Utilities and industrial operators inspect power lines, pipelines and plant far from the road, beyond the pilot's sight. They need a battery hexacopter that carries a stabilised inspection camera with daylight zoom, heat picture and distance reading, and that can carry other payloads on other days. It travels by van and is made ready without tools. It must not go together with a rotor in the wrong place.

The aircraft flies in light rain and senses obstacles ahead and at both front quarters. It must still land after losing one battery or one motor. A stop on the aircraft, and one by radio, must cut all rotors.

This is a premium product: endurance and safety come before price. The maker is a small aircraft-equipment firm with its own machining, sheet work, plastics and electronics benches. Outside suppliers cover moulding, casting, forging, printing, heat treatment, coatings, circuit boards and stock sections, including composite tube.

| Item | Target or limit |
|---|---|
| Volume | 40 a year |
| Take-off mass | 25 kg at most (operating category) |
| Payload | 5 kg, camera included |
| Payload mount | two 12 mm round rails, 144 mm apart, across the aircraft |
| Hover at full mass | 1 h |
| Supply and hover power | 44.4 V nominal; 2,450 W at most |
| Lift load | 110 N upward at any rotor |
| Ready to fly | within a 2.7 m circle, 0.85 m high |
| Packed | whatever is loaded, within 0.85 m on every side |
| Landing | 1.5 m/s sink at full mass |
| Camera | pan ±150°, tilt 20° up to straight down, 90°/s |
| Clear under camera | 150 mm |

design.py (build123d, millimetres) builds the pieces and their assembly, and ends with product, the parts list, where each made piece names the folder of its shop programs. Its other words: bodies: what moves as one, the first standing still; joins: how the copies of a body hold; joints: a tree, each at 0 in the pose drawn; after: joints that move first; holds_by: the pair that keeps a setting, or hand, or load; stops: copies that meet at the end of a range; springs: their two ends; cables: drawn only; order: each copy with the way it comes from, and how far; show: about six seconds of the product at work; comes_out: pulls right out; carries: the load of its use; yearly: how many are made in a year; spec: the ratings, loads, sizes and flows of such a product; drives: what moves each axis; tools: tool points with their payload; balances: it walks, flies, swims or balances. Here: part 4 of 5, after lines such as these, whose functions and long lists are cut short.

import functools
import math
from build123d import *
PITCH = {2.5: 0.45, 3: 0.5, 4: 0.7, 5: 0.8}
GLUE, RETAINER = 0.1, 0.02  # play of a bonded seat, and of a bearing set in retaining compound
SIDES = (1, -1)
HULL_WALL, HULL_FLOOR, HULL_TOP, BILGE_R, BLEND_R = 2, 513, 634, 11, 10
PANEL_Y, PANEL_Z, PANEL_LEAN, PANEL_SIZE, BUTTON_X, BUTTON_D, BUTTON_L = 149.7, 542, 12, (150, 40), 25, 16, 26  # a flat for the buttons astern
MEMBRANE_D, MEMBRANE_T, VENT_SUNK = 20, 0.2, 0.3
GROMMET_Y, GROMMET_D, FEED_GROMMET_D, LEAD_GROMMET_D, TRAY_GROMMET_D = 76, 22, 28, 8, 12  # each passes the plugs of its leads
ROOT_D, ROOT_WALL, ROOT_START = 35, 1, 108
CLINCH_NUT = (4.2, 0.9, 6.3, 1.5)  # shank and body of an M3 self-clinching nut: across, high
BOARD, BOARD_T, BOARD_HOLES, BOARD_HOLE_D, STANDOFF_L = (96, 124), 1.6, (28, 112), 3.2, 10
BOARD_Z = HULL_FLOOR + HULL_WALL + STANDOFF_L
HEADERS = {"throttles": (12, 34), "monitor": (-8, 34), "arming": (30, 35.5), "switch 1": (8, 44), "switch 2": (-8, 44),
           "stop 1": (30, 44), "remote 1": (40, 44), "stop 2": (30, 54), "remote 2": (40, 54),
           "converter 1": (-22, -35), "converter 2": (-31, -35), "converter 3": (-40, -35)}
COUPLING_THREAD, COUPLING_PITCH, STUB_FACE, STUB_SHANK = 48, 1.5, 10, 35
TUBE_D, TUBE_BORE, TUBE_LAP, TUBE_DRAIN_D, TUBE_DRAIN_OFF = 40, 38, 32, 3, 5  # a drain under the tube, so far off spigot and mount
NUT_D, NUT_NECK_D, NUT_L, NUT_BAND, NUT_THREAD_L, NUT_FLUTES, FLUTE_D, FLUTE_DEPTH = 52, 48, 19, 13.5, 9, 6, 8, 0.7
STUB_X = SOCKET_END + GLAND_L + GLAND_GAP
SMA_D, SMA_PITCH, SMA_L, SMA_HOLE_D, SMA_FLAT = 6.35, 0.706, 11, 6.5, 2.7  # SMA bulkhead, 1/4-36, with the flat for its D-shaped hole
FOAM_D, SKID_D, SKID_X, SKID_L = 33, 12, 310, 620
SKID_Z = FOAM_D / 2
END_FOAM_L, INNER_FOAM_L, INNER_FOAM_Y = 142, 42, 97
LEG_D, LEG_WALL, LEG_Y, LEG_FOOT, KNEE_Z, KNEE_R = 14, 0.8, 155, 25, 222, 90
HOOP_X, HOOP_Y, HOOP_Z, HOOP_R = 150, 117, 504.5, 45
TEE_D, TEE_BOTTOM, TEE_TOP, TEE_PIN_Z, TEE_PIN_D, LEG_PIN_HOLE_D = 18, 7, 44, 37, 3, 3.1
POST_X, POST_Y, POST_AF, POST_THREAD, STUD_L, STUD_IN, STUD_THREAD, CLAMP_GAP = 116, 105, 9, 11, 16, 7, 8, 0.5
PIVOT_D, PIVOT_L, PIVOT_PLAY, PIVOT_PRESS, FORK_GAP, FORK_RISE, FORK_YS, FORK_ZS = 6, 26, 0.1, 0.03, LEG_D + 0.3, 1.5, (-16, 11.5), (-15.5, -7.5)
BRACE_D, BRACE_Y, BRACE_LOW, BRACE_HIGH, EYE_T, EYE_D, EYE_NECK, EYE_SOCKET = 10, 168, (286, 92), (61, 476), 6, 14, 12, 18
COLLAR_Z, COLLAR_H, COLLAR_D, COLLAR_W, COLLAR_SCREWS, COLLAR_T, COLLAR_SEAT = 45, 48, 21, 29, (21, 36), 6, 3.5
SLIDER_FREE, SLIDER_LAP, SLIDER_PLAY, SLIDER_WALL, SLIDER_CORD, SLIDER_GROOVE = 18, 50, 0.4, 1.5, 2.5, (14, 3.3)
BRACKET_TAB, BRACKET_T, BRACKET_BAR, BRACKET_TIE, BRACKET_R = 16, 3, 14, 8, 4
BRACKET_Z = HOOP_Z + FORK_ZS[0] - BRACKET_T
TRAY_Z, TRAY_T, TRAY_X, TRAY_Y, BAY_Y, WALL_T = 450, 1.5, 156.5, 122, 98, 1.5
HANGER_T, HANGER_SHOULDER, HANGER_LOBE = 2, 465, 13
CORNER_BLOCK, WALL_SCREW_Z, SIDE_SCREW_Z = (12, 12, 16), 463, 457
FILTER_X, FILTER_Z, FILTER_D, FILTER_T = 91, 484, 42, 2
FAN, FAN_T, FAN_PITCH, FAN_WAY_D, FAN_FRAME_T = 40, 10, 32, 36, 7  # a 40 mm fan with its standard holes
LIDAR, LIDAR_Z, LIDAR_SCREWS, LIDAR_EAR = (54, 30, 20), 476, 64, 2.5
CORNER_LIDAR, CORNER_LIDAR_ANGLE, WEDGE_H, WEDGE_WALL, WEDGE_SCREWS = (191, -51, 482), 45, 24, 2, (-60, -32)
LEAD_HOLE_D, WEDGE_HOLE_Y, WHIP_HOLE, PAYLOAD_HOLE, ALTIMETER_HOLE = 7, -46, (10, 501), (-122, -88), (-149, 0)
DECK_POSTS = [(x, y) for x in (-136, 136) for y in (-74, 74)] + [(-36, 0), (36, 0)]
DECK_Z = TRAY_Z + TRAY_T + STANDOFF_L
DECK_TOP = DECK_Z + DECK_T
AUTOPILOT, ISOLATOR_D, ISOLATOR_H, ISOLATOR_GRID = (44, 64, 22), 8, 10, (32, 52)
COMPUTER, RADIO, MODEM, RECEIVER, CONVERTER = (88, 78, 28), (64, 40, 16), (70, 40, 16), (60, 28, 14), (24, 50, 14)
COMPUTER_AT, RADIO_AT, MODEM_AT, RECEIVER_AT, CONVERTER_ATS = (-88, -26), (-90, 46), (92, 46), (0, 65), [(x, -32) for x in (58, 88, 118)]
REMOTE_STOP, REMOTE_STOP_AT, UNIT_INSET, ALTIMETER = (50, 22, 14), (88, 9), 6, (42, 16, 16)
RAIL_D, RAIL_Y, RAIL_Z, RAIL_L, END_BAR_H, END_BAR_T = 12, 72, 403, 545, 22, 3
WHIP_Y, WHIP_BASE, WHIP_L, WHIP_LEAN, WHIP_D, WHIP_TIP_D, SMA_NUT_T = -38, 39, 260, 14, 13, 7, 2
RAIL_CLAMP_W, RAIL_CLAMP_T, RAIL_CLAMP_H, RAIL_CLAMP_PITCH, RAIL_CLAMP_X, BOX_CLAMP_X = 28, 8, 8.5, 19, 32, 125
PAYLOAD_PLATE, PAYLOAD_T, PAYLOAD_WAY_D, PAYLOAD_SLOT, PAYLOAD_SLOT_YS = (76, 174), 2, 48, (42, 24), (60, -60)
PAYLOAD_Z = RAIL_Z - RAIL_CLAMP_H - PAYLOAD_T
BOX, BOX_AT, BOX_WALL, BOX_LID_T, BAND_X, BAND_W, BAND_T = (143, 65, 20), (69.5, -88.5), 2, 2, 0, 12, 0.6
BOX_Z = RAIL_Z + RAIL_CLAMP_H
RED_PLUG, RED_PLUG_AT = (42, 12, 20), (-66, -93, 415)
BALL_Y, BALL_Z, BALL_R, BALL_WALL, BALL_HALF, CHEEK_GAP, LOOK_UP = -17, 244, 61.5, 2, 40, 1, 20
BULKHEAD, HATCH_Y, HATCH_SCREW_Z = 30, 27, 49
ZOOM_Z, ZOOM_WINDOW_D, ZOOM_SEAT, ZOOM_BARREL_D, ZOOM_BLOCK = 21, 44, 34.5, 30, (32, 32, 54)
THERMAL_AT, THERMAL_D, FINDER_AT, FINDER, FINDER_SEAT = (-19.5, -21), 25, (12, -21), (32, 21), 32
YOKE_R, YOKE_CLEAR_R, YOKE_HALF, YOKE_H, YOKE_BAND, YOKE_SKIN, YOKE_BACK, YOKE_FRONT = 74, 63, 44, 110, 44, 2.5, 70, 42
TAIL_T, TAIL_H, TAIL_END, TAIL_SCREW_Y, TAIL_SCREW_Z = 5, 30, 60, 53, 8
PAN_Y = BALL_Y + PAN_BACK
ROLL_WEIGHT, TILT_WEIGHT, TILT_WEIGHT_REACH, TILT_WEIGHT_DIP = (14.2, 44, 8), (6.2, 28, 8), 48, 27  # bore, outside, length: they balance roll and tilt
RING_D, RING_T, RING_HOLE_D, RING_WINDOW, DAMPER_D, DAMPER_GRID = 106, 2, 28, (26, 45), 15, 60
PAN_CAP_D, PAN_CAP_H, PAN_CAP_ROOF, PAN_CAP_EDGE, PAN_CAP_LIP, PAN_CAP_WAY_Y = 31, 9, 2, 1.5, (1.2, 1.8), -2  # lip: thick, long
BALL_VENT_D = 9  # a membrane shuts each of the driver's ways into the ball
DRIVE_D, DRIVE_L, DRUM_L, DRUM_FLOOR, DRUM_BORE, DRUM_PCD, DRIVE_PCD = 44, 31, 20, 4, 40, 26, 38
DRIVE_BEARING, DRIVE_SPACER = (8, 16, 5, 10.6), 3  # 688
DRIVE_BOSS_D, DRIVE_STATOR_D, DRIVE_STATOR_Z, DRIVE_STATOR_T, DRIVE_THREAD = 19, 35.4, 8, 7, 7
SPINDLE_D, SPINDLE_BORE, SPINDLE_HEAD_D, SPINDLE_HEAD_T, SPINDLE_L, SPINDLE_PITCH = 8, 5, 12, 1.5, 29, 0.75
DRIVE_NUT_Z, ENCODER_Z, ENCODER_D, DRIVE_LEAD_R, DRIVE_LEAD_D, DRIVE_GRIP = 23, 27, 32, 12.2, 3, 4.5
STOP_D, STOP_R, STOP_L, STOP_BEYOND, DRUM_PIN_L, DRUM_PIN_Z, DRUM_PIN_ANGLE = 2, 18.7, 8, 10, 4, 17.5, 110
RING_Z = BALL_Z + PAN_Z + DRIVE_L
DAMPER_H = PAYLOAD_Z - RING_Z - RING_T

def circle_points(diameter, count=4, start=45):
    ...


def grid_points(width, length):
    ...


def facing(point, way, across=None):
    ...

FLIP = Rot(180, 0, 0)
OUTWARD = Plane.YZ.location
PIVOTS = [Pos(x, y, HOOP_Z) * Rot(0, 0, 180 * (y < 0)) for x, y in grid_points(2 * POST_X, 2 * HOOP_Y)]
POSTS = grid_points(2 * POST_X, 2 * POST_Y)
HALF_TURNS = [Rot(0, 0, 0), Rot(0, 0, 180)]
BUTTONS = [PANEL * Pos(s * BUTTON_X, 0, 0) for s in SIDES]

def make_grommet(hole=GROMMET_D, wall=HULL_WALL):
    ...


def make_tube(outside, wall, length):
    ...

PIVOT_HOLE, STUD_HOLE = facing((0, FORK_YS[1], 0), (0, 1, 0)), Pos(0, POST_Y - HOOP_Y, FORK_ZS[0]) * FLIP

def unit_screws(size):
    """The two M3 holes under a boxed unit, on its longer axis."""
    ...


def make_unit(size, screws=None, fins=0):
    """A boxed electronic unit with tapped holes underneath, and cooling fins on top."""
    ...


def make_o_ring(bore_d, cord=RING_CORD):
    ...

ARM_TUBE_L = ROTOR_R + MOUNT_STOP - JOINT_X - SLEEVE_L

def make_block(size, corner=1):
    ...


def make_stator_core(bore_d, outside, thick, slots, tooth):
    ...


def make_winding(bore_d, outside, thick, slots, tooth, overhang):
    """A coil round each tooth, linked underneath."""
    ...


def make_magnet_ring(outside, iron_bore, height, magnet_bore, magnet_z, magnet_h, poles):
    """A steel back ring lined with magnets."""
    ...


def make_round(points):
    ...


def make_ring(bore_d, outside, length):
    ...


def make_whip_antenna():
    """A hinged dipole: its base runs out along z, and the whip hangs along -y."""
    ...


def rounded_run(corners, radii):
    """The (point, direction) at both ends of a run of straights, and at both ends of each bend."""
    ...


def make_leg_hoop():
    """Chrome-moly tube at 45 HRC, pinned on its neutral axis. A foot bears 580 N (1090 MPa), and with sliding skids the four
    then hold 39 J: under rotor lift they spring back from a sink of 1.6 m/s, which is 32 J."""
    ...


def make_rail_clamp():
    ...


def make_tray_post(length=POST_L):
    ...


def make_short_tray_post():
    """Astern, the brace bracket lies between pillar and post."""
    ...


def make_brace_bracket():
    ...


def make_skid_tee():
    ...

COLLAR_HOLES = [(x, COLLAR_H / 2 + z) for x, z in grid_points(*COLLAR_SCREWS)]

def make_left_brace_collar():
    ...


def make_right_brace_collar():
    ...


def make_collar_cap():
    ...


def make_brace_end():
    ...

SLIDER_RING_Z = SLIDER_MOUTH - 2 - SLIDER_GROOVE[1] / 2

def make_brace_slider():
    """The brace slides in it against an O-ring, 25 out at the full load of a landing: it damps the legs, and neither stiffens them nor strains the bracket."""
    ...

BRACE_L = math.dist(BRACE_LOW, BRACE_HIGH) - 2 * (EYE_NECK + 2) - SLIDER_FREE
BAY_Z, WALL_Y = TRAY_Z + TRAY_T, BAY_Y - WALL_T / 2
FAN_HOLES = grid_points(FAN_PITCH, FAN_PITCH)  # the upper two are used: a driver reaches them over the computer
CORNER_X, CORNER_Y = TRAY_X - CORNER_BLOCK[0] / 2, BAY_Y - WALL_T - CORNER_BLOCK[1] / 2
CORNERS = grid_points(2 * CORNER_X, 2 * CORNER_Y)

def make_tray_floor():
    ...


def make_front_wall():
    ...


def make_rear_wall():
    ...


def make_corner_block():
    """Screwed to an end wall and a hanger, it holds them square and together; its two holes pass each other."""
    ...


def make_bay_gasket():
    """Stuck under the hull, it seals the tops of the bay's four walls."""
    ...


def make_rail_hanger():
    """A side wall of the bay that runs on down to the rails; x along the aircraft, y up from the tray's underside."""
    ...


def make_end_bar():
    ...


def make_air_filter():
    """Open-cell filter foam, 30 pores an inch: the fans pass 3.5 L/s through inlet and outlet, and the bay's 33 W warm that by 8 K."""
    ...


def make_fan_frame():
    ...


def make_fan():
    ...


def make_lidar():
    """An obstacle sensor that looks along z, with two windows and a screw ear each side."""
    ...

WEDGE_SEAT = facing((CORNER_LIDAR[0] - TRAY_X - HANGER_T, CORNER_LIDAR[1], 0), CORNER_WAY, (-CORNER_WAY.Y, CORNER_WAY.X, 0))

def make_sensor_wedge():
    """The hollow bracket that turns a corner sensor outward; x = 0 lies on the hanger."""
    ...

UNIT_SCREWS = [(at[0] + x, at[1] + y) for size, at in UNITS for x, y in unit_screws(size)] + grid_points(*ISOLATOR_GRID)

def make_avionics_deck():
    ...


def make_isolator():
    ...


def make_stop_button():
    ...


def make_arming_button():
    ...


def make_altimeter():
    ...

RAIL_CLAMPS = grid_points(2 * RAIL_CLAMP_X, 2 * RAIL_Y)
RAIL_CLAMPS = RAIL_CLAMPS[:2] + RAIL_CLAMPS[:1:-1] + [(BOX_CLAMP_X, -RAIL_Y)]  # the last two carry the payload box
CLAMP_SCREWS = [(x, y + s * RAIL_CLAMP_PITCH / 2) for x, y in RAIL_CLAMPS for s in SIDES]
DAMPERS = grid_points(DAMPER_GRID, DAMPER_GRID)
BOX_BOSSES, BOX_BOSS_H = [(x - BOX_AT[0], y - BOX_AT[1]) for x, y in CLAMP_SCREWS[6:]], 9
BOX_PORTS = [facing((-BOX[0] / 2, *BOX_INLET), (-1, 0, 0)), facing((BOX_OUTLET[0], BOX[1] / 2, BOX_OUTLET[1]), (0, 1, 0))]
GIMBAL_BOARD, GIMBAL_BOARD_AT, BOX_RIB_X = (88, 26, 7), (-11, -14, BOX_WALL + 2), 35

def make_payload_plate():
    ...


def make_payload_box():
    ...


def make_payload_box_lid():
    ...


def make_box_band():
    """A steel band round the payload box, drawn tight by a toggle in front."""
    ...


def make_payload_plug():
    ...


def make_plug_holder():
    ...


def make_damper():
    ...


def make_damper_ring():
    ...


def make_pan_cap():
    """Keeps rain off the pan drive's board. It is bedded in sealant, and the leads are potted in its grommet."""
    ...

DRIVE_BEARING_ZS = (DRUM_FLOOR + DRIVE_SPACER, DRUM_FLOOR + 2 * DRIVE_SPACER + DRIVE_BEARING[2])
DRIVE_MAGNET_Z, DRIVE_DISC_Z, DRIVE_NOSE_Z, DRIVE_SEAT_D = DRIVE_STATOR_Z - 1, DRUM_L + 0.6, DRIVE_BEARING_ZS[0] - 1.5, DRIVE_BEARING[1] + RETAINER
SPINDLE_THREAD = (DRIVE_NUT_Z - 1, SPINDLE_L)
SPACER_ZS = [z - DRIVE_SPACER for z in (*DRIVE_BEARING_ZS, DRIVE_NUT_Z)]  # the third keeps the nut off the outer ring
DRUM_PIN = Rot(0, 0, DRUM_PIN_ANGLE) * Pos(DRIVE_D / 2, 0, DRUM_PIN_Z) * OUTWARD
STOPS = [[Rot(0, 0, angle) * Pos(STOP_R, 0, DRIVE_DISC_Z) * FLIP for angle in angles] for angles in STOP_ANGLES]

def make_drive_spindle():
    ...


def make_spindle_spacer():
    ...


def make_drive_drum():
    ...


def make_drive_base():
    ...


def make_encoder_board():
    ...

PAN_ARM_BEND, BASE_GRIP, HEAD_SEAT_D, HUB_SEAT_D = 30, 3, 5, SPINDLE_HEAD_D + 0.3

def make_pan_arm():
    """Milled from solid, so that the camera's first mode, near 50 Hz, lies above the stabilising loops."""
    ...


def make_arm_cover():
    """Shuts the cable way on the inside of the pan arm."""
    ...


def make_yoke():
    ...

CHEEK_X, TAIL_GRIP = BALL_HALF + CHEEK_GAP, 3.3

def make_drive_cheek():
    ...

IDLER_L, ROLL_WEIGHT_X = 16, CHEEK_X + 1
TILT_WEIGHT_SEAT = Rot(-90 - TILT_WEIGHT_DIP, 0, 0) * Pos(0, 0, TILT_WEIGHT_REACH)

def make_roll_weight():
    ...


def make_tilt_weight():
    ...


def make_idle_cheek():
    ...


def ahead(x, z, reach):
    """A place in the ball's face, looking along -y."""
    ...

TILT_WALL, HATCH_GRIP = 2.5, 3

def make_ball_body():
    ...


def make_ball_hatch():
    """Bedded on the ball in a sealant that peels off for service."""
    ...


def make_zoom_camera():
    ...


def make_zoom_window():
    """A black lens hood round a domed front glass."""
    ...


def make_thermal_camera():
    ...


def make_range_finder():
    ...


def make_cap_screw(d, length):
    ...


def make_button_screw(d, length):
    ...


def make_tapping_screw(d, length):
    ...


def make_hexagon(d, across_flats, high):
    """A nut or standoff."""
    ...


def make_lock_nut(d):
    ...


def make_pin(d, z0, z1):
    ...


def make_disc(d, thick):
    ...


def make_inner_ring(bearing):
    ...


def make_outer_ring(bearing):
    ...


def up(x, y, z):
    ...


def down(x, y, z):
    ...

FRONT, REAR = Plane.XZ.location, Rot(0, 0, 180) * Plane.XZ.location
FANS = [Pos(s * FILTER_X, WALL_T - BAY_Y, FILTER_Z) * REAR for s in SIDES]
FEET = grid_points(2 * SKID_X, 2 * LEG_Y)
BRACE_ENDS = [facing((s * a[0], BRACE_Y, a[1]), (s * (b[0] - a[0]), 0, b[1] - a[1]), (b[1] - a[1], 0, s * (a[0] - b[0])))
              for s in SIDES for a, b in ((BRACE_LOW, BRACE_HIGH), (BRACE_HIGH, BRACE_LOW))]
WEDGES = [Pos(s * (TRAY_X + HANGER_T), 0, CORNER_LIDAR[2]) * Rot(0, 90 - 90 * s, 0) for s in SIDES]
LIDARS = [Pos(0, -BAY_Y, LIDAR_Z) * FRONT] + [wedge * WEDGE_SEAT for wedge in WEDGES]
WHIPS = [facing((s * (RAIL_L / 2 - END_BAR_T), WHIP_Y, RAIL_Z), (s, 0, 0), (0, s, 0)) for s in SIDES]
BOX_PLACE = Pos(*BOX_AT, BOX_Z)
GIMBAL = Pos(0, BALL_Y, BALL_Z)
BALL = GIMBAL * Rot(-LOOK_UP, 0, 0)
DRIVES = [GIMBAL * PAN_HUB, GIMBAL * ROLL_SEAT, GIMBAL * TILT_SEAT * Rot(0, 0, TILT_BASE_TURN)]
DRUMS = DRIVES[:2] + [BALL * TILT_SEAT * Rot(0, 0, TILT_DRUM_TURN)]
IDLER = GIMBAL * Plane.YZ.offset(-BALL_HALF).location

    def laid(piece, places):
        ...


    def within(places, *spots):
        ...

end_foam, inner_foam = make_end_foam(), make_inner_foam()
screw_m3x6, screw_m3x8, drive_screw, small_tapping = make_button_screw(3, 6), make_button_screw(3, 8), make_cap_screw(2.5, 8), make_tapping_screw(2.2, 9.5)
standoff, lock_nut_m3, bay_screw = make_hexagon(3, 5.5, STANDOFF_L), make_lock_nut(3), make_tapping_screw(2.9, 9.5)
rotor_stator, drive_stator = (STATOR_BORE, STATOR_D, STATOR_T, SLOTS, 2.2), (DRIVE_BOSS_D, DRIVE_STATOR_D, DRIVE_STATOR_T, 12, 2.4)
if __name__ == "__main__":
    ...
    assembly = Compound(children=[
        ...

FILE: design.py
        *laid(make_hexagon(SMA_D, 9, SMA_NUT_T), within(WHIPS, up(0, 0, END_BAR_T))),  # Antenna nut
        *laid(make_whip_antenna(), within(WHIPS, up(0, 0, END_BAR_T + SMA_NUT_T))),  # Whip antenna
        *laid(make_pin(4, -STUD_L, 0), [up(*p, HOOP_Z + FORK_ZS[0] + STUD_IN) for p in POSTS]),  # Post stud
        up(0, POST_Y, BRACKET_Z) * make_brace_bracket(),  # Brace bracket-1
        *laid(make_pin(PIVOT_D, -PIVOT_L, 0), within(PIVOTS, PIVOT_HOLE)),  # Leg pin
        *laid(make_leg_hoop(), HALF_TURNS),  # Leg hoop
        *laid(make_short_tray_post(), [up(*p, BAY_Z) for p in POSTS[:2]]),  # Short tray post
        *laid(make_tray_post(), [up(*p, BAY_Z) for p in POSTS[2:]]),  # Tray post
        *laid(make_skid_tee(), [up(*p, 0) for p in FEET]),  # Skid tee
        *laid(make_pin(TEE_PIN_D, 0, TEE_D), [up(x, y + TEE_D / 2, TEE_PIN_Z) * FRONT for x, y in FEET]),  # Tee pin
        *laid(make_tube(SKID_D, 1.5, SKID_L), [up(s * SKID_X, SKID_L / 2, SKID_Z) * FRONT for s in SIDES]),  # Skid
        *laid(end_foam, [up(s * SKID_X, -SKID_L / 2, SKID_Z) * REAR for s in SIDES]),  # Red end foam
        *laid(end_foam, [up(s * SKID_X, SKID_L / 2, SKID_Z) * FRONT for s in SIDES]),  # Black end foam
        *laid(inner_foam, [up(s * SKID_X, -INNER_FOAM_Y, SKID_Z) * FRONT for s in SIDES]),  # Red inner foam
        *laid(inner_foam, [up(s * SKID_X, INNER_FOAM_Y, SKID_Z) * REAR for s in SIDES]),  # Black inner foam
        up(SKID_X, LEG_Y, COLLAR_Z) * make_left_brace_collar(),  # Left brace collar-1
        up(-SKID_X, LEG_Y, COLLAR_Z) * make_right_brace_collar(),  # Right brace collar-1
        *laid(make_collar_cap(), [up(s * SKID_X, LEG_Y, COLLAR_Z) * HALF_TURNS[1] for s in SIDES]),  # Collar cap
        *laid(small_tapping, [up(s * SKID_X + x, LEG_Y - COLLAR_SEAT, COLLAR_Z + z) * FRONT for s in SIDES for x, z in COLLAR_HOLES]),  # Collar screw
        *laid(make_brace_end(), BRACE_ENDS[0::2]),  # Brace end
        *laid(make_brace_slider(), BRACE_ENDS[1::2]),  # Brace slider
        *laid(make_o_ring(BRACE_D, SLIDER_CORD), within(BRACE_ENDS[1::2], up(0, 0, SLIDER_RING_Z))),  # Slider ring
        *laid(make_tube(BRACE_D, 1, BRACE_L), within(BRACE_ENDS[0::2], up(0, 0, EYE_NECK + 2))),  # Brace
        *laid(make_cap_screw(4, 20), [Pos(end.position) * up(0, EYE_T / 2, 0) * REAR for end in BRACE_ENDS[0::2]]),  # Brace screw
        *laid(make_cap_screw(4, 16), [Pos(end.position) * up(0, EYE_T / 2, 0) * REAR for end in BRACE_ENDS[1::2]]),  # Bracket screw
        *laid(make_lock_nut(4), [Pos(end.position) * up(0, -EYE_T / 2 - ear, 0) * FRONT for end, ear in zip(BRACE_ENDS, 2 * (EYE_T, BRACKET_T))]),  # Brace nut
        up(0, 0, TRAY_Z) * make_tray_floor(),  # Tray floor-1
        *laid(make_button_screw(4, 10), [down(*p, TRAY_Z) for p in POSTS]),  # Tray screw
        up(0, WALL_T - BAY_Y, BAY_Z) * FRONT * make_front_wall(),  # Front wall-1
        up(0, BAY_Y - WALL_T, BAY_Z) * REAR * make_rear_wall(),  # Rear wall-1
        down(0, 0, HULL_FLOOR) * make_bay_gasket(),  # Bay gasket-1
        *laid(make_rail_hanger(), [up(x, 0, TRAY_Z) * OUTWARD for x in (TRAY_X, -TRAY_X - HANGER_T)]),  # Rail hanger
        *laid(make_corner_block(), [up(*p, BAY_Z) for p in CORNERS]),  # Corner block
        *laid(bay_screw, [facing((x, y / CORNER_Y * BAY_Y, WALL_SCREW_Z), (0, y, 0)) for x, y in CORNERS]),  # Wall screw
        *laid(bay_screw, [facing((x / CORNER_X * (TRAY_X + HANGER_T), y, SIDE_SCREW_Z), (x, 0, 0)) for x, y in CORNERS]),  # Hanger screw
        *laid(make_air_filter(), within(HALF_TURNS, *[up(s * FILTER_X, -BAY_Y, FILTER_Z) * FRONT for s in SIDES])),  # Air filter
        *laid(make_fan_frame(), FANS),  # Fan frame
        *laid(make_fan(), within(FANS, up(0, 0, FAN_FRAME_T))),  # Fan
        *laid(make_tapping_screw(2.9, 16), within(FANS, *[up(*p, FAN_FRAME_T + FAN_T) for p in FAN_HOLES[:2]])),  # Fan screw
        up(*PAYLOAD_HOLE, TRAY_Z) * make_grommet(TRAY_GROMMET_D, TRAY_T),  # Tray grommet-1
        *laid(make_grommet(LEAD_GROMMET_D, HANGER_T), [up(x, *WHIP_HOLE) * OUTWARD for x in (TRAY_X, -TRAY_X - HANGER_T)]),  # Hanger grommet
        *laid(make_lidar(), LIDARS),  # Obstacle sensor
        *laid(make_button_screw(3, 10), within(LIDARS[:1], *[up(s * LIDAR_SCREWS / 2, 0, LIDAR_EAR) for s in SIDES])),  # Sensor screw
        *laid(lock_nut_m3, within(LIDARS[:1], *[down(s * LIDAR_SCREWS / 2, 0, -WALL_T) for s in SIDES])),  # Sensor nut
        *laid(make_sensor_wedge(), WEDGES),  # Sensor wedge
        *laid(bay_screw, within(WEDGES, *[facing((-HANGER_T, y, 0), (-1, 0, 0)) for y in WEDGE_SCREWS], *[WEDGE_SEAT * up(s * LIDAR_SCREWS / 2, 0, LIDAR_EAR) for s in SIDES])),  # Wedge screw
        BUTTONS[0] * make_stop_button(),  # Stop button-1
        BUTTONS[1] * make_arming_button(),  # Arming button-1
        *laid(make_hexagon(BUTTON_D, 19, 3), within(BUTTONS, down(0, 0, -HULL_WALL))),  # Button nut
        up(ALTIMETER_HOLE[0] + 15, 0, TRAY_Z - ALTIMETER[2]) * make_altimeter(),  # Altimeter-1
        up(0, 0, DECK_Z) * make_avionics_deck(),  # Avionics deck-1
        *laid(screw_m3x6, [seat(*p, z) for seat, z in ((down, TRAY_Z), (up, DECK_TOP)) for p in DECK_POSTS]),  # Deck screw
        up(*COMPUTER_AT, DECK_TOP) * make_unit(COMPUTER, fins=11),  # Mission computer-1
        up(*RADIO_AT, DECK_TOP) * make_unit(RADIO, fins=5),  # Radio-1
        up(*MODEM_AT, DECK_TOP) * make_unit(MODEM),  # Modem-1
        up(*RECEIVER_AT, DECK_TOP) * make_unit(RECEIVER),  # Satellite receiver-1
        up(*REMOTE_STOP_AT, DECK_TOP) * make_unit(REMOTE_STOP),  # Remote stop-1
        *laid(make_unit(CONVERTER), [up(*at, DECK_TOP) for at in CONVERTER_ATS[:2]]),  # Converter 5 V
        up(*CONVERTER_ATS[2], DECK_TOP) * make_unit(CONVERTER),  # Converter 12 V-1
        up(0, 0, DECK_TOP + ISOLATOR_H) * make_unit(AUTOPILOT, grid_points(*ISOLATOR_GRID)),  # Flight controller-1
        *laid(make_isolator(), [up(*p, DECK_TOP) for p in grid_points(*ISOLATOR_GRID)]),  # Isolator
        *laid(screw_m3x6, [down(*p, DECK_Z) for p in UNIT_SCREWS]),  # Unit screw
        *laid(make_tube(RAIL_D, 1, RAIL_L), [up(-RAIL_L / 2, s * RAIL_Y, RAIL_Z) * OUTWARD for s in SIDES]),  # Rail
        *laid(make_end_bar(), [up(x, 0, RAIL_Z) * OUTWARD for x in (RAIL_L / 2 - END_BAR_T, -RAIL_L / 2)]),  # End bar
        *laid(make_rail_clamp(), [up(*p, RAIL_Z) * turn * Pos(-RAIL_CLAMP_T / 2, 0, 0) * OUTWARD for turn in (Rot(), FLIP) for p in RAIL_CLAMPS]),  # Rail clamp
        up(0, 0, PAYLOAD_Z) * make_payload_plate(),  # Payload plate-1
        *laid(make_cap_screw(3, 25), [down(*p, PAYLOAD_Z) for p in CLAMP_SCREWS[:6]] + [down(*p, PAYLOAD_Z + PAYLOAD_T) for p in CLAMP_SCREWS[8:]]),  # Rail screw
        *laid(make_cap_screw(3, 30), [down(*p, PAYLOAD_Z) for p in CLAMP_SCREWS[6:8]]),  # Box screw
        *laid(lock_nut_m3, [up(*p, BOX_Z) for p in CLAMP_SCREWS[:6]]),  # Rail nut
        BOX_PLACE * make_payload_box(),  # Payload box-1
        *laid(make_round([(1.5, -4), (2, -4), (2, 0), (1.5, 0)]), [BOX_PLACE * up(*p, BOX_BOSS_H) for p in BOX_BOSSES]),  # Box insert
        *laid(make_grommet(LEAD_GROMMET_D, BOX_WALL), [BOX_PLACE * port * FLIP for port in BOX_PORTS]),  # Box grommet
        BOX_PLACE * Pos(GIMBAL_BOARD_AT) * make_block(GIMBAL_BOARD),  # Gimbal controller-1
        BOX_PLACE * up(0, 0, BOX[2]) * make_payload_box_lid(),  # Payload box lid-1
        BOX_PLACE * up(BAND_X, 0, 0) * make_box_band(),  # Box band-1
        up(RED_PLUG_AT[0] + 8, -RAIL_Y, RAIL_Z) * OUTWARD * make_plug_holder(),  # Plug holder-1
        Pos(RED_PLUG_AT) * make_payload_plug(),  # Payload plug-1
        *laid(make_damper(), [up(x, y + PAN_Y, RING_Z + RING_T) for x, y in DAMPERS]),  # Damper
        *laid(screw_m3x8, [seat(x, y + PAN_Y, z) for seat, z in ((down, RING_Z), (up, PAYLOAD_Z + PAYLOAD_T)) for x, y in DAMPERS]),  # Damper screw
        up(0, PAN_Y, RING_Z) * make_damper_ring(),  # Damper ring-1
        up(0, PAN_Y, RING_Z + RING_T) * make_pan_cap(),  # Pan cap-1
        down(0, PAN_Y + PAN_CAP_WAY_Y, RING_Z + RING_T + PAN_CAP_H) * make_grommet(LEAD_GROMMET_D, PAN_CAP_ROOF),  # Cap grommet-1
        *laid(make_drive_base(), DRIVES),  # Drive base
        *laid(make_pin(STOP_D, 0, STOP_L), [drive * place * up(0, 0, -STOP_L / 2) for drive, places in zip(DRIVES, STOPS) for place in places]),  # Stop pin
        *laid(make_ring(DRIVE_LEAD_D - 0.6, DRIVE_LEAD_D, DRIVE_NUT_Z - DRIVE_DISC_Z + 2), within(DRIVES, up(DRIVE_LEAD_R, 0, DRIVE_DISC_Z - 1))),  # Lead bush
        *laid(make_stator_core(*drive_stator), within(DRIVES, up(0, 0, DRIVE_STATOR_Z))),  # Drive stator
        *laid(make_winding(*drive_stator, 2), within(DRIVES, up(0, 0, DRIVE_STATOR_Z))),  # Drive winding
        *laid(make_outer_ring(DRIVE_BEARING), within(DRIVES, *[up(0, 0, z) for z in DRIVE_BEARING_ZS]) + [IDLER]),  # Gimbal bearing outer
        *laid(make_inner_ring(DRIVE_BEARING), within(DRUMS, *[up(0, 0, z) for z in DRIVE_BEARING_ZS]) + [IDLER]),  # Gimbal bearing inner
        *laid(make_encoder_board(), within(DRIVES, up(0, 0, ENCODER_Z))),  # Encoder board
        *laid(make_drive_drum(), DRUMS),  # Drive drum
        *laid(make_pin(STOP_D, 0, DRUM_PIN_L), within(DRUMS, DRUM_PIN * FLIP)),  # Drum pin
        *laid(make_magnet_ring(DRUM_BORE - GLUE, DRUM_BORE - 1.6, DRIVE_STATOR_T + 2, DRIVE_STATOR_D + 0.6, 0.5, DRIVE_STATOR_T + 1, 14), within(DRUMS, up(0, 0, DRIVE_MAGNET_Z))),  # Drive magnets
        *laid(make_drive_spindle(), DRUMS),  # Drive spindle
        *laid(make_spindle_spacer(), within(DRUMS, *[up(0, 0, z) for z in SPACER_ZS])),  # Spindle spacer
        *laid(make_hexagon(SPINDLE_D, 13, ENCODER_Z - DRIVE_NUT_Z), within(DRUMS, up(0, 0, DRIVE_NUT_Z))),  # Spindle nut
        *laid(make_tube(13, (13 - SPINDLE_D - GLUE) / 2, 2), within(DRUMS, up(0, 0, ENCODER_Z))),  # Encoder magnet
        *laid(drive_screw, within(DRUMS[:2], *[down(*p, -DRIVE_GRIP) for p in circle_points(DRUM_PCD)])),  # Drum screw
        *laid(make_button_screw(2.5, 6), within(DRUMS[2:], *[down(*p, -TILT_WALL) for p in circle_points(DRUM_PCD)])),  # Tilt screw
        *laid(drive_screw, [drive * up(*p, DRIVE_L + grip) for drive, grip, step in zip(DRIVES, (RING_T, BASE_GRIP, BASE_GRIP), (1, 1, 2)) for p in circle_points(DRIVE_PCD)[::step]]),  # Base screw
        GIMBAL * make_pan_arm(),  # Pan arm-1
        GIMBAL * make_arm_cover(),  # Arm cover-1
        GIMBAL * make_yoke(),  # Yoke-1
        GIMBAL * make_drive_cheek(),  # Drive cheek-1
        GIMBAL * make_idle_cheek(),  # Idle cheek-1
        GIMBAL * up(-ROLL_WEIGHT_X - ROLL_WEIGHT[2], 0, 0) * OUTWARD * make_roll_weight(),  # Roll weight-1
        IDLER * up(0, 0, DRIVE_BEARING[2] - IDLER_L) * make_pin(DRIVE_BEARING[0], 0, IDLER_L),  # Idler pin-1
        *laid(small_tapping, [GIMBAL * facing((s * (YOKE_HALF + TAIL_GRIP), TAIL_SCREW_Y, z * TAIL_SCREW_Z), (s, 0, 0)) for s in SIDES for z in SIDES]),  # Cheek screw
        BALL * make_ball_body(),  # Ball body-1

        *laid(make_disc(BALL_VENT_D, MEMBRANE_T), [BALL * facing((-BALL_HALF, *p), (-1, 0, 0)) for p in circle_points(DRUM_PCD)]),  # Ball vent
        BALL * make_ball_hatch(),  # Ball hatch-1
        BALL * TILT_WEIGHT_SEAT * make_tilt_weight(),  # Tilt weight-1
        *laid(small_tapping, [BALL * up(0, HATCH_Y + HATCH_GRIP, s * HATCH_SCREW_Z) * REAR for s in SIDES]),  # Hatch screw
        BALL * ahead(0, ZOOM_Z, BULKHEAD) * make_zoom_camera(),  # Zoom camera-1
        BALL * ahead(0, ZOOM_Z, ZOOM_SEAT) * make_zoom_window(),  # Zoom window-1
        BALL * ahead(*THERMAL_AT, BULKHEAD) * make_thermal_camera(),  # Thermal camera-1
        BALL * ahead(*FINDER_AT, FINDER_SEAT) * make_range_finder(),  # Range finder-1
        BALL * ahead(0, ZOOM_Z - 8, BULKHEAD - ZOOM_BLOCK[2]) * FLIP * make_block((30, 46, 5)),  # Camera board-1
    ])


# ---------------------------------------------------------------- the product

ALU, STAINLESS, LAMINATE, NYLON = "aluminium 6061-T6", "stainless steel 303", "phenolic laminate", "PA12"
FRAME_ALU = "aluminium 7075-T6"  # the frame twists when a corner motor stops
BLACK, CARBON_BLACK, WHITE, SILVER = "#1b1c20 paint", "#26272b plastic", "#f2f3f5 paint", "#9a9da5 paint"
BLACK_ANODISED, RED_ANODISED = "#1b1c20 anodised aluminium", "#c8161e anodised aluminium"
UP, DOWN, AHEAD, ASTERN, PORT, STARBOARD = (0, 0, 1), (0, 0, -1), (0, -1, 0), (0, 1, 0), (1, 0, 0), (-1, 0, 0)


def made(folder, material, finish, **more):
    return {"folder": folder, "material": material, "finish": finish, **more}


def bought(name, finish=None, grams=None, material=None, **more):
    given = {"bought": name, "finish": finish, "grams": grams, "material": material, **more}
    return {key: value for key, value in given.items() if value is not None}


def thread(male, d, start, end, pitch=None):
    return {"male": male, "d": d, "pitch": pitch or PITCH[d], "from": list(start), "to": list(end)}


def unit(name, finish, grams, screws):
    return bought(name, finish, grams, threads=[thread(False, 3, (*p, 0), (*p, 6.5)) for p in screws])


def carbon_tube(outside, bore_d, length, more=""):
    grams = round(math.pi / 4 * (outside ** 2 - bore_d ** 2) * length * 1.55e-3)
    return bought(f"roll-wrapped carbon-fibre tube {outside} x {bore_d} x {length:.0f}{more}", CARBON_BLACK, grams, "carbon fibre")


def copies(name, *numbers):
    return [f"{name}-{number}" for number in numbers]


def lot(name, count, k=0):
    """The k-th lot of so many copies."""
    return copies(name, *range(k * count + 1, (k + 1) * count + 1))


HANDED = ("Coupling stub", "Coupling spigot", "Motor cap", "Propeller")  # counted apart for each hand


def each(k, *names):
    return [f"{name} {'CW' if k % 2 else 'CCW'}-{k // 2 + 1}" if name in HANDED else f"{name}-{k + 1}" for name in names]


def mount_copy(k):
    return f"Black mount-{k + 1}" if k < 4 else f"Red mount-{k - 3}"


def propeller_copy(k):
    return each(k, "Propeller")[0]


def point(place, x=0, y=0, z=0):
    return [round(v, 3) for v in (place * Pos(x, y, z)).position]


def way(place, x=0, y=0, z=0):
    return [round(v, 5) for v in (place * Pos(x, y, z)).position - place.position]


def put(names, toward=None, travel=60):
    step = {"put": [names] if isinstance(names, str) else list(names)}
    return {**step, "from": list(toward), "travel": travel} if toward else step


def group(name, steps, toward, travel):
    return [{"group": name, "steps": steps}, put("@" + name, toward, travel)]


STATOR_KIT, DRIVE_KIT = "frameless outer-rotor motor 8108, 36N42P, 100 rpm/V, 48 V 1200 W", "frameless gimbal motor 3507, 12N14P, 12 V 12 W"
PIECES = {
    "Hull": made("hull", "PA6", WHITE),
    "Lid": made("lid", "ASA", WHITE),
    "Lid vent": made("lid_vent", NYLON, "#34363c plastic"),
    "Lid lip": made("lid_lip", NYLON, "black plastic"),
    "Lid gasket": made("lid_gasket", "foam", "#c9ccd2 plastic"),
    "Vent membrane": bought("self-adhesive watertight vent membrane 20 mm", "black plastic", 0.1),
    "Latch base": made("latch_base", NYLON, "black plastic"),
    "Latch bolt": made("latch_bolt", STAINLESS, "stainless steel"),
    "Latch knob": made("latch_knob", ALU, BLACK_ANODISED),
    "Latch spring": made("latch_spring", "stainless steel 304", "stainless steel"),
    "Latch keeper": made("latch_keeper", NYLON, "black plastic"),
    "Latch peg": bought("ISO2338 2.5x8", "stainless steel"),
    "Grommet": bought("rubber grommet 22 x 19", "black rubber", 1, "rubber"),
    "Frame grommet": bought("rubber grommet 22 x 19 for a 1.5 mm wall", "black rubber", 1, "rubber"),
    "Feed grommet": bought("rubber grommet 28 x 25", "black rubber", 1.5, "rubber"),
    "Lower plate": made("lower_plate", FRAME_ALU, "aluminium"),
    "Upper plate": made("upper_plate", FRAME_ALU, "aluminium"),
    "Root block": made("root_block", ALU, "aluminium"),
    "Frame web": made("frame_web", LAMINATE, CARBON_BLACK),
    "Rib screw": bought("ISO7380 M3x8"),
    "Pillar": made("pillar", ALU, BLACK_ANODISED),
    "Mirrored pillar": made("mirrored_pillar", ALU, BLACK_ANODISED),
    "Pillar screw": bought("ISO4762 M3x12"),
    "Root tube": carbon_tube(ROOT_D, ROOT_D - 2 * ROOT_WALL, STUB_X - ROOT_START, ", ground outside, cut and drilled to order"),
    "Root pin": bought("ISO2338 3x6", "stainless steel"),
    "Seal gland": made("seal_gland", "PA6", "#f2f3f5 plastic"),
    "Socket seal": bought("ORING 35x1.5", material="rubber EPDM"),
    "Pack cradle": made("pack_cradle", NYLON, "black plastic"),
    "Pack mat": made("pack_mat", "foam", "#2a2b31 plastic"),
    "Battery pack": bought("lithium polymer battery 12S 44.4 V 28 Ah with protection board, thermistor and CAN lead", "#30343c plastic", 5000),
    "Battery strap": bought("hook-and-loop strap 20 mm", "#c8161e plastic", 12, "fabric"),
    "Pack switch": bought("solid-state battery switch 60 V 150 A that conducts both ways, with voltage interlock, precharge, fuse, current sensor, CAN, fused standby outlet and XT90 socket", BLACK, 95),
    "Switch screw": bought("ISO7380 M3x8"),
    "Switch nut": bought("hardened stainless self-clinching nut M3 for sheet to 90 HRB", "stainless steel", 0.3,
                         threads=[thread(False, 3, (0, 0, CLINCH_NUT[3]), (0, 0, -CLINCH_NUT[1]))]),
    "Power board": made("power_board", "FR4", "green"),
    "Standoff": bought("hexagon spacer M3 x 10, aluminium", "aluminium", 0.5, threads=[thread(False, 3, (0, 0, 0), (0, 0, STANDOFF_L))]),
    "Board screw": bought("ISO7380 M3x6"),
    "Arm outlet": bought("XT60I board socket with signal pin, 60 A", "#f0b400 plastic", 4),
    "Outlet plug": bought("XT60I plug with signal pin, 60 A", "#f0b400 plastic", 4),
    "Battery inlet": bought("XT90 board socket, 90 A", "#f0b400 plastic", 8),
    "Battery plug": bought("XT90 plug, 90 A", "#f0b400 plastic", 8),
    "Coupling stub CCW": made("coupling_stub_ccw", ALU, "aluminium", threads=[thread(True, COUPLING_THREAD, (0, 0, STUB_FACE), (0, 0, 1), COUPLING_PITCH)]),
    "Coupling stub CW": made("coupling_stub_cw", ALU, "aluminium", threads=[thread(True, COUPLING_THREAD, (0, 0, STUB_FACE), (0, 0, 1), COUPLING_PITCH)]),
    "Stub pin": bought("ISO2338 3x4", "stainless steel"),
    "Arm socket": bought("keyed connector insert 22 mm, female, 2 x 60 A and signal", "black plastic", 8),
    "Coupling spigot CCW": made("coupling_spigot_ccw", ALU, "aluminium"),
    "Coupling spigot CW": made("coupling_spigot_cw", ALU, "aluminium"),
    "Arm plug": bought("keyed connector insert 22 mm, male, 2 x 60 A and signal, potted behind", "black plastic", 8),
    "Coupling seal": bought("ORING 25.5x1.5", material="rubber NBR"),
    "Nut friction ring": bought("ORING 40.5x1.5", material="rubber EPDM"),
    "Coupling key": bought("ISO2338 4x20", "stainless steel"),
    "Ring nut": made("ring_nut", ALU, "aluminium", threads=[thread(False, COUPLING_THREAD, (0, 0, 0), (0, 0, NUT_THREAD_L), COUPLING_PITCH)]),
    "Arm tube": carbon_tube(TUBE_D, TUBE_BORE, ARM_TUBE_L, ", cut and drilled to order"),
    "Spigot pin": bought("ISO2338 3x4", "blackened steel"),
    "Mount pin": bought("ISO2338 3x4", "blackened steel"),
    "Black mount": made("motor_mount", ALU, BLACK_ANODISED),
    "Red mount": made("motor_mount", ALU, RED_ANODISED),
    "Sleeve screw": bought("ISO4762 M3x10"),
    "Mount cover": made("mount_cover", "aluminium 5052-H32", BLACK_ANODISED),
    "Cover screw": bought("ISO7380 M2.5x6"),
    "Phase grommet": bought("oval rubber grommet 21 x 9.5", "black rubber", 0.4, "rubber"),
    "Thermal pad": bought("self-adhesive thermal pad 40 x 38 x 0.5", "grey plastic", 1.5, "silicone"),
    "Speed controller": bought("potted brushless speed controller 12S 60 A, 40 x 38 x 12, with XT60I and three-pole sockets and a 54 V limit on braking", "black plastic", 40),
    "Supply plug": bought("XT60I plug with signal pin, 60 A", "#f0b400 plastic", 4),
    "Phase plug": bought("keyed three-pole plug with 3.5 mm contacts, 60 A", "#f0b400 plastic", 4),
    "Motor base": made("motor_base", ALU, BLACK_ANODISED),
    "Motor screw": bought("ISO7380 M4x8"),
    "Motor stator": bought(STATOR_KIT, "#3a3c40 paint", 62),
    "Motor winding": bought(STATOR_KIT, "copper", 58),
    "Motor magnets": bought(STATOR_KIT, BLACK, 76),
    "Thrust bearing outer": bought("BEARING 6901"),
    "Thrust bearing inner": bought("BEARING 6901"),
    "Top bearing outer": bought("BEARING 6801"),
    "Top bearing inner": bought("BEARING 6801"),
    "Motor spacer": made("motor_spacer", ALU, "aluminium"),
    "Motor shaft": made("motor_shaft", STAINLESS, "stainless steel"),
    "Thrust washer": made("thrust_washer", STAINLESS, "stainless steel"),
    "Thrust screw": bought("ISO7380 M4x8"),
    "Motor cap CCW": made("motor_cap_ccw", ALU, BLACK_ANODISED),
    "Motor cap CW": made("motor_cap_cw", ALU, BLACK_ANODISED),
    "Propeller CCW": bought("carbon-fibre propeller 30.2 x 9.9, anticlockwise, drilled to order on a 23 mm circle", "#3b3c42 plastic", 98, "carbon fibre"),
    "Propeller CW": bought("carbon-fibre propeller 30.2 x 9.9, clockwise, drilled to order on a 20 mm circle", "#3b3c42 plastic", 98, "carbon fibre"),
    "Propeller plate": made("prop_plate", ALU, BLACK_ANODISED),
    "Propeller screw": bought("ISO4762 M3x25", "stainless steel"),
    "Antenna post": made("antenna_post", NYLON, WHITE),
    "Compass post": made("compass_post", NYLON, WHITE),
    "Post cap": made("post_cap", NYLON, WHITE),
    "Post screw": bought("TAPPING 2.2x9.5"),
    "Antenna socket": bought("SMA bulkhead socket", "brass", 3, threads=[thread(True, SMA_D, (0, 0, SMA_L), (0, 0, 0), SMA_PITCH)]),
    "Helix antenna": bought("helical satellite antenna, SMA", BLACK, 20, threads=[thread(False, SMA_D, (0, 0, 0), (0, 0, 9), SMA_PITCH)]),
    "Compass puck": bought("satellite receiver with compass, 5 V", "#22242c plastic", 30),
    "Antenna nut": bought("SMA nut 1/4-36", "stainless steel", 0.6, threads=[thread(False, SMA_D, (0, 0, 0), (0, 0, SMA_NUT_T), SMA_PITCH)]),
    "Whip antenna": bought("hinged dipole antenna 300 mm, SMA", BLACK, 30, threads=[thread(False, SMA_D, (0, 0, 0), (0, 0, 7), SMA_PITCH)]),
    "Post stud": bought(f"ROD M4x{STUD_L}"),
    "Brace bracket": made("brace_bracket", "aluminium 5052-H32", BLACK_ANODISED),
    "Leg pin": bought(f"hardened stainless dowel pin ISO 8734 {PIVOT_D} x {PIVOT_L}", "stainless steel", 5.7, "stainless steel 420"),
    "Leg hoop": made("leg_hoop", "alloy steel 42CrMo4", "#26272b paint"),
    "Tray post": made("tray_post", ALU, "aluminium"),
    "Short tray post": made("short_tray_post", ALU, "aluminium"),
    "Skid tee": made("skid_tee", ALU, "aluminium"),
    "Tee pin": bought("ISO2338 3x18"),
    "Skid": carbon_tube(SKID_D, SKID_D - 3, SKID_L),
    "Red end foam": made("end_foam", "foam", "#d01c24 plastic"),
    "Black end foam": made("end_foam", "foam", "#2a2b31 plastic"),
    "Red inner foam": made("inner_foam", "foam", "#d01c24 plastic"),
    "Black inner foam": made("inner_foam", "foam", "#2a2b31 plastic"),
    "Left brace collar": made("left_brace_collar", NYLON, "black plastic"),
    "Right brace collar": made("right_brace_collar", NYLON, "black plastic"),
    "Collar cap": made("collar_cap", NYLON, "black plastic"),
    "Collar screw": bought("TAPPING 2.2x9.5"),
    "Brace end": made("brace_end", NYLON, "black plastic"),
    "Brace slider": made("brace_slider", NYLON, "black plastic"),
    "Slider ring": bought("ORING 10x2.5", material="rubber EPDM"),
    "Brace": carbon_tube(BRACE_D, BRACE_D - 2, BRACE_L),
    "Brace screw": bought("ISO4762 M4x20"),
    "Bracket screw": bought("ISO4762 M4x16"),
    "Brace nut": bought("ISO10511 M4"),
    "Tray floor": made("tray_floor", LAMINATE, CARBON_BLACK),
    "Tray screw": bought("ISO7380 M4x10"),
    "Front wall": made("front_wall", LAMINATE, CARBON_BLACK),
    "Rear wall": made("rear_wall", LAMINATE, CARBON_BLACK),
    "Bay gasket": made("bay_gasket", "foam", "#2a2b31 plastic"),
    "Rail hanger": made("rail_hanger", LAMINATE, CARBON_BLACK),
    "Corner block": made("corner_block", NYLON, "black plastic"),
    "Wall screw": bought("TAPPING 2.9x9.5", "stainless steel"),
    "Hanger screw": bought("TAPPING 2.9x9.5", "stainless steel"),
    "Air filter": made("air_filter", "foam", "#c4c9d2 plastic"),
    "Fan frame": made("fan_frame", NYLON, "black plastic"),
    "Fan": bought("fan 40 x 10, 12 V 1 W", "black plastic", 14),
    "Fan screw": bought("TAPPING 2.9x16"),
    "Tray grommet": bought("rubber grommet 12 x 9", "black rubber", 0.4, "rubber"),
    "Hanger grommet": bought("rubber grommet 8 x 5", "black rubber", 0.2, "rubber"),
    "Obstacle sensor": bought("lidar obstacle sensor 40 m, 5 V 1 W", "#2b2e38 plastic", 35),
    "Sensor screw": bought("ISO7380 M3x10", "stainless steel"),
    "Sensor nut": bought("ISO10511 M3"),
    "Sensor wedge": made("sensor_wedge", NYLON, "black plastic"),
    "Wedge screw": bought("TAPPING 2.9x9.5"),
    "Stop button": bought("latching mushroom stop button 16 mm, two normally closed contacts, IP65", "red plastic", 22, threads=[thread(True, BUTTON_D, (0, 0, -14), (0, 0, 0), 1)]),
    "Arming button": bought("push button switch 16 mm, IP65", "stainless steel", 10, threads=[thread(True, BUTTON_D, (0, 0, -14), (0, 0, 0), 1)]),
    "Button nut": bought("panel nut M16 x 1", "stainless steel", 2, threads=[thread(False, BUTTON_D, (0, 0, 0), (0, 0, 3), 1)]),
    "Altimeter": bought("laser altimeter 100 m, 5 V 0.5 W", "black plastic", 12),
    "Avionics deck": made("avionics_deck", LAMINATE, "#c9c48a plastic"),
    "Deck screw": bought("ISO7380 M3x6"),
    "Mission computer": unit("mission and video computer, 12 V 15 W, with heat sink", "#44474e paint", 170, unit_screws(COMPUTER)),
    "Radio": unit("2.4 GHz data and video radio, 12 V 5 W", "aluminium", 55, unit_screws(RADIO)),
    "Modem": unit("4G LTE modem, 12 V 3 W", BLACK, 45, unit_screws(MODEM)),
    "Satellite receiver": unit("dual-antenna RTK satellite receiver, 5 V 1 W", BLACK, 30, unit_screws(RECEIVER)),
    "Remote stop": unit("868 MHz emergency-stop receiver with two latching relays and its own aerial, 5 V 0.3 W", "#c8161e paint", 18, unit_screws(REMOTE_STOP)),
    "Converter 5 V": unit("DC-DC converter 60 V to 5 V 5 A", "aluminium", 25, unit_screws(CONVERTER)),
    "Converter 12 V": unit("DC-DC converter 60 V to 12 V 10 A, with two outlets fused at 3 A and 7 A", "aluminium", 30, unit_screws(CONVERTER)),
    "Flight controller": unit("flight controller with three inertial units and two barometers, 5 V 3 W", "#e8701a paint", 70, grid_points(*ISOLATOR_GRID)),
    "Isolator": bought("silicone vibration mount 8 x 10, M3", "#3c78c8 plastic", 2, threads=[thread(False, 3, (0, 0, 0), (0, 0, 5.5)), thread(True, 3, (0, 0, ISOLATOR_H + 5), (0, 0, ISOLATOR_H))]),
    "Unit screw": bought("ISO7380 M3x6"),
    "Rail": carbon_tube(RAIL_D, RAIL_D - 2, RAIL_L),
    "End bar": made("end_bar", LAMINATE, CARBON_BLACK),
    "Rail clamp": made("rail_clamp", ALU, BLACK_ANODISED),
    "Payload plate": made("payload_plate", LAMINATE, CARBON_BLACK),
    "Rail screw": bought("ISO4762 M3x25"),
    "Box screw": bought("ISO4762 M3x30"),
    "Rail nut": bought("ISO10511 M3"),
    "Payload box": made("payload_box", NYLON, "#262a36 plastic"),
    "Box insert": bought("INSERT M3x4"),
    "Box grommet": bought("rubber grommet 8 x 5", "black rubber", 0.2, "rubber"),
    "Gimbal controller": bought("gimbal controller with video deserialiser and encoder, 12 V 4 W", "green plastic", 25),
    "Payload box lid": made("payload_box_lid", NYLON, "#262a36 plastic"),
    "Box band": bought("stainless band clamp 12 mm with toggle", "stainless steel", 12),
    "Plug holder": made("plug_holder", NYLON, "black plastic"),
    "Payload plug": bought("keyed payload plug and socket, 12 V 15 A and data", "#d01c24 plastic", 12),
    "Damper": bought("silicone vibration mount 15 x 32, M3", "black rubber", 6, threads=[thread(False, 3, (0, 0, 0), (0, 0, 7)), thread(False, 3, (0, 0, DAMPER_H), (0, 0, DAMPER_H - 7))]),
    "Damper screw": bought("ISO7380 M3x8"),
    "Damper ring": made("damper_ring", "aluminium 5052-H32", BLACK_ANODISED),
    "Pan cap": made("pan_cap", NYLON, "black plastic"),
    "Cap grommet": bought("rubber grommet 8 x 5", "black rubber", 0.2, "rubber"),
    "Drive base": made("drive_base", ALU, BLACK_ANODISED),
    "Stop pin": bought("ISO2338 2x8"),
    "Lead bush": bought("silicone sleeving 3 x 2.4", "white rubber", 0.1, "silicone"),
    "Drive stator": bought(DRIVE_KIT, "#3a3c40 paint", 18),
    "Drive winding": bought(DRIVE_KIT, "copper", 12),
    "Drive magnets": bought(DRIVE_KIT, "steel", 14),
    "Gimbal bearing outer": bought("BEARING 688"),
    "Gimbal bearing inner": bought("BEARING 688"),
    "Encoder board": bought("14-bit magnetic ring encoder board with motor driver, 12 V 1.5 A", "green plastic", 2),
    "Drive drum": made("drive_drum", ALU, "aluminium"),
    "Drum pin": bought("ISO2338 2x4", "stainless steel"),
    "Drive spindle": made("drive_spindle", STAINLESS, "stainless steel", threads=[thread(True, SPINDLE_D, (0, 0, SPINDLE_THREAD[1]), (0, 0, SPINDLE_THREAD[0]), SPINDLE_PITCH)]),
    "Spindle spacer": made("spindle_spacer", ALU, "aluminium"),
    "Spindle nut": bought("ISO4035 M8x0.75"),
    "Encoder magnet": bought("encoder ring magnet 13 x 8 x 2", "steel", 1),
    "Drum screw": bought("ISO4762 M2.5x8"),
    "Tilt screw": bought("ISO7380 M2.5x6"),
    "Base screw": bought("ISO4762 M2.5x8"),
    "Pan arm": made("pan_arm", ALU, "#9a9da5 anodised aluminium"),
    "Arm cover": made("arm_cover", NYLON, SILVER),
    "Yoke": made("yoke", NYLON, "#55585f paint"),
    "Drive cheek": made("drive_cheek", NYLON, SILVER),
    "Idle cheek": made("idle_cheek", NYLON, SILVER),
    "Roll weight": made("roll_weight", STAINLESS, "stainless steel"),
    "Idler pin": bought("ISO2338 8x16"),
    "Cheek screw": bought("TAPPING 2.2x9.5"),
    "Ball body": made("ball_body", NYLON, SILVER),
    "Ball vent": bought("self-adhesive watertight vent membrane 9 mm", "black plastic", 0.02),
    "Ball hatch": made("ball_hatch", NYLON, SILVER),
    "Tilt weight": made("tilt_weight", STAINLESS, "stainless steel"),
    "Hatch screw": bought("TAPPING 2.2x9.5"),
    "Zoom camera": bought("10x zoom block camera, 12 V 3 W", "black plastic", 75),
    "Zoom window": bought("coated front lens 44 mm in its hood", "#14161e plastic", 10),
    "Thermal camera": bought("thermal camera core 640 x 512 with 19 mm lens, 5 V 1 W", "#14161e plastic", 30),
    "Range finder": bought("laser range finder module 1200 m, 5 V 1 W", "#3a3440 plastic", 16),
    "Camera board": bought("camera interface board with video serialiser and inertial sensor, 12 V 1 W", "green plastic", 8),
}


def rotor_body(k):
    return each(k, "Motor cap", "Motor magnets", "Motor shaft", "Motor spacer", "Thrust bearing inner", "Top bearing inner", "Thrust washer",
                "Thrust screw", "Propeller plate") + [propeller_copy(k)] + lot("Propeller screw", 4, k)


def stop_pins(k):
    first = sum(len(places) for places in STOPS[:k])
    return copies("Stop pin", *range(first + 1, first + len(STOPS[k]) + 1))


def drive_fixed(k):
    return each(k, "Drive base", "Lead bush", "Drive stator", "Drive winding", "Encoder board") + lot("Gimbal bearing outer", 2, k) + stop_pins(k)


def drive_turning(k):
    return each(k, "Drive drum", "Drum pin", "Drive magnets", "Drive spindle", "Spindle nut", "Encoder magnet") + lot("Gimbal bearing inner", 2, k) + lot("Spindle spacer", 3, k)


def arm_joins(k):
    pairs = [("Root tube", "Coupling stub", "glue"), ("Arm socket", "Coupling stub", "glue"), ("Arm plug", "Coupling spigot", "glue"),
             ("Arm tube", "Coupling spigot", "glue"), ("Thermal pad", "Mount cover", "glue"),
             ("Speed controller", "Thermal pad", "glue"), ("Motor stator", "Motor base", "glue"), ("Thrust bearing outer", "Motor base", "press"),
             ("Top bearing outer", "Motor base", "glue"), ("Motor shaft", "Motor cap", "press"), ("Motor magnets", "Motor cap", "glue"),
             ("Thrust bearing inner", "Motor shaft", "press"), ("Top bearing inner", "Motor shaft", "press"), ("Outlet plug", "Arm outlet", "press"),
             ("Thrust screw", "Motor shaft", "glue"), ("Root tube", "Root block", "glue"), ("Root pin", "Root block", "glue"),
             ("Stub pin", "Coupling stub", "glue"), ("Spigot pin", "Coupling spigot", "glue"), ("Supply plug", "Speed controller", "press"),
             ("Phase plug", "Speed controller", "press")]
    stub, cap = each(k, "Coupling stub", "Motor cap")
    locked = joined(lot("Propeller screw", 4, k), cap) + joined(lot("Motor screw", 4, k), f"Motor base-{k + 1}")
    return [each(k, a, b) + [how] for a, b, how in pairs] + locked + joined(lot("Coupling key", 2, k), stub, "press") + [
        [f"Mount pin-{k + 1}", mount_copy(k), "press"], [mount_copy(k), f"Arm tube-{k + 1}", "clamp"], [f"Phase grommet-{k + 1}", mount_copy(k), "snap"],
        [f"Arm outlet-{k + 1}", "Power board-1", "solder"], [f"Seal gland-{k + 1}", "Hull-1", "glue"]]


def drive_joins(k):
    pairs = [("Drive stator", "Drive base", "glue"), ("Encoder board", "Drive base", "glue"), ("Drive magnets", "Drive drum", "glue"),
             ("Drive spindle", "Drive drum", "press"), ("Encoder magnet", "Drive spindle", "glue"), ("Spindle nut", "Drive spindle", "glue"),
             ("Lead bush", "Drive base", "press"), ("Drum pin", "Drive drum", "press")]
    return [each(k, a, b) + [how] for a, b, how in pairs] + [[ring, f"Drive base-{k + 1}", "glue"] for ring in lot("Gimbal bearing outer", 2, k)] + [
        [ring, f"Drive spindle-{k + 1}", "press"] for ring in lot("Gimbal bearing inner", 2, k)] + joined(stop_pins(k), f"Drive base-{k + 1}", "press")


def joined(names, other, how="glue"):
    return [[name, other, how] for name in names]


FOAMS = ("Red end foam", "Black end foam", "Red inner foam", "Black inner foam")
TRAY_POSTS, PILLARS = lot("Short tray post", 2) + lot("Tray post", 2), ["Pillar-1", *lot("Mirrored pillar", 2), "Pillar-2"]
COLLARS, LID_SET = ("Left brace collar-1", "Right brace collar-1"), lot("Lid vent", 2) + lot("Lid lip", 2) + lot("Latch keeper", 2)
# Thread locker is listed only round the rotors, spindles, whips and legs, but every screw in a metal thread without a lock nut has it
JOINS = [
    *[join for k in range(6) for join in arm_joins(k)], *[join for k in range(3) for join in drive_joins(k)],
    *joined(LID_SET, "Lid-1"), *[each(k, "Vent membrane", "Lid vent") + ["glue"] for k in range(2)],
    *[each(k, "Latch knob", "Latch bolt") + ["glue"] for k in range(2)],
    *[join for k, leaf in enumerate(lot("Latch base", 2) + lot("Latch keeper", 2)) for join in joined(lot("Latch peg", 2, k), leaf)],
    *joined(lot("Latch peg", 4), "Hull-1"), *joined(lot("Latch peg", 4, 1), "Lid-1"),
    *joined(["Lid gasket-1", "Bay gasket-1", "Compass post-1"] + lot("Latch base", 2) + PILLARS + lot("Antenna post", 2), "Hull-1"),
    *joined(lot("Grommet", 2), "Hull-1", "snap"), *joined(lot("Frame grommet", 6) + lot("Feed grommet", 2), "Lower plate-1", "snap"),
    *[join for plate in ("Lower plate-1", "Upper plate-1") for join in joined(lot("Root block", 6) + lot("Frame web", 2), plate)],
    ["Pack cradle-1", "Lower plate-1", "rests"], *joined(lot("Pack mat", 2), "Pack cradle-1"), *joined(lot("Switch nut", 4), "Upper plate-1", "press"),
    *[each(k, "Battery strap", "Battery pack") + ["tie"] for k in range(2)],  # each strap also passes under the lower plate and closes on itself
    *joined(lot("Battery inlet", 2), "Power board-1", "solder"), *[each(k, "Battery plug", "Battery inlet") + ["press"] for k in range(2)],
    *[[f"Battery plug-{k + 3}", f"Pack switch-{k + 1}", "press"] for k in range(2)],
    ["Compass puck-1", "Compass post-1", "glue"], *[each(k, "Antenna socket", "Antenna post") + ["glue"] for k in range(2)],
    *[[f"Whip antenna-{k + 1}", f"Antenna socket-{k + 3}", "glue"] for k in range(2)],
    *[[f"Leg pin-{k + 1}", pillar, "press"] for k, pillar in enumerate(PILLARS)],
    *[[f"Post stud-{k + 1}", other, "glue"] for k, pair in enumerate(zip(PILLARS, TRAY_POSTS)) for other in pair],
    *[[f"Skid tee-{k + 1}", other, "glue"] for k in range(4) for other in (f"Leg hoop-{2 - k // 2}", f"Skid-{k % 2 + 1}")],
    *[each(k, "Tee pin", "Skid tee") + ["press"] for k in range(4)], *[each(k, foam, "Skid") + ["glue"] for k in range(2) for foam in FOAMS],
    *[each(k, "Brace end", "Brace") + ["glue"] for k in range(2)], *[each(k, "Slider ring", "Brace slider") + ["snap"] for k in range(2)],
    *joined(["Front wall-1", "Rear wall-1", "Rail hanger-1", "Rail hanger-2", "Altimeter-1"], "Tray floor-1"),
    *[join for wall in ("Front wall-1", "Rear wall-1") for join in joined(lot("Rail hanger", 2), wall)],
    *joined(lot("Air filter", 2) + lot("Fan frame", 2), "Front wall-1"), *joined(lot("Air filter", 2, 1), "Rear wall-1"),
    ["Tray grommet-1", "Tray floor-1", "snap"], *[each(k, "Hanger grommet", "Rail hanger") + ["snap"] for k in range(2)],
    *[join for rail in lot("Rail", 2) for join in joined(lot("Rail hanger", 2) + lot("End bar", 2), rail)],
    *joined(lot("Box insert", 4), "Payload box-1", "press"), *joined(lot("Box grommet", 2), "Payload box-1", "snap"), ["Gimbal controller-1", "Payload box-1", "glue"],
    *joined(["Payload box-1", "Payload box lid-1"], "Box band-1", "clamp"), *joined(["Rail-2", "Payload plug-1"], "Plug holder-1"),
    *joined(["Zoom camera-1", "Zoom window-1", "Thermal camera-1", "Range finder-1", "Gimbal bearing outer-7"], "Ball body-1"),
    ["Camera board-1", "Zoom camera-1", "glue"], ["Idler pin-1", "Idle cheek-1", "glue"], ["Gimbal bearing inner-7", "Idler pin-1", "press"],
    ["Arm cover-1", "Pan arm-1", "glue"], ["Roll weight-1", "Idle cheek-1", "glue"], ["Tilt weight-1", "Ball hatch-1", "glue"],
    ["Pan cap-1", "Damper ring-1", "glue"], ["Cap grommet-1", "Pan cap-1", "snap"], *joined(lot("Ball vent", 4) + ["Ball hatch-1"], "Ball body-1"),
]


def lead(d, finish, corners, bodies=("frame",), changes=()):
    """A cable through corners, each bent to a little over three diameters; it passes to the next body along each straight in changes."""
    run = rounded_run(corners, [3.15 * d] * (len(corners) - 2))
    kept = [k for k in range(len(run)) if k == 0 or (run[k][0] - run[k - 1][0]).length > 0.5]
    return {"d": d, "finish": finish, "through": [[bodies[sum(k > 2 * straight for straight in changes)], [round(v, 2) for v in run[k][0]],
                                                  [round(v, 4) for v in run[k][1]]] for k in kept]}


def hop(a, b, z):
    return [a, (*a[:2], z), (*b[:2], z), b]


def along(place, *corners):
    return [point(place, *corner) for corner in corners]


RED_WIRE, BLACK_WIRE, SIGNAL_WIRE, COAX = "red rubber", "black rubber", "white rubber", "#c9a68c plastic"
BOARD_TOP, BAY_RUN, FLOOR_RUN, HULL_RUN = BOARD_Z + BOARD_T, 504, 521, 551


def header(name):
    return (*HEADERS[name], BOARD_TOP)
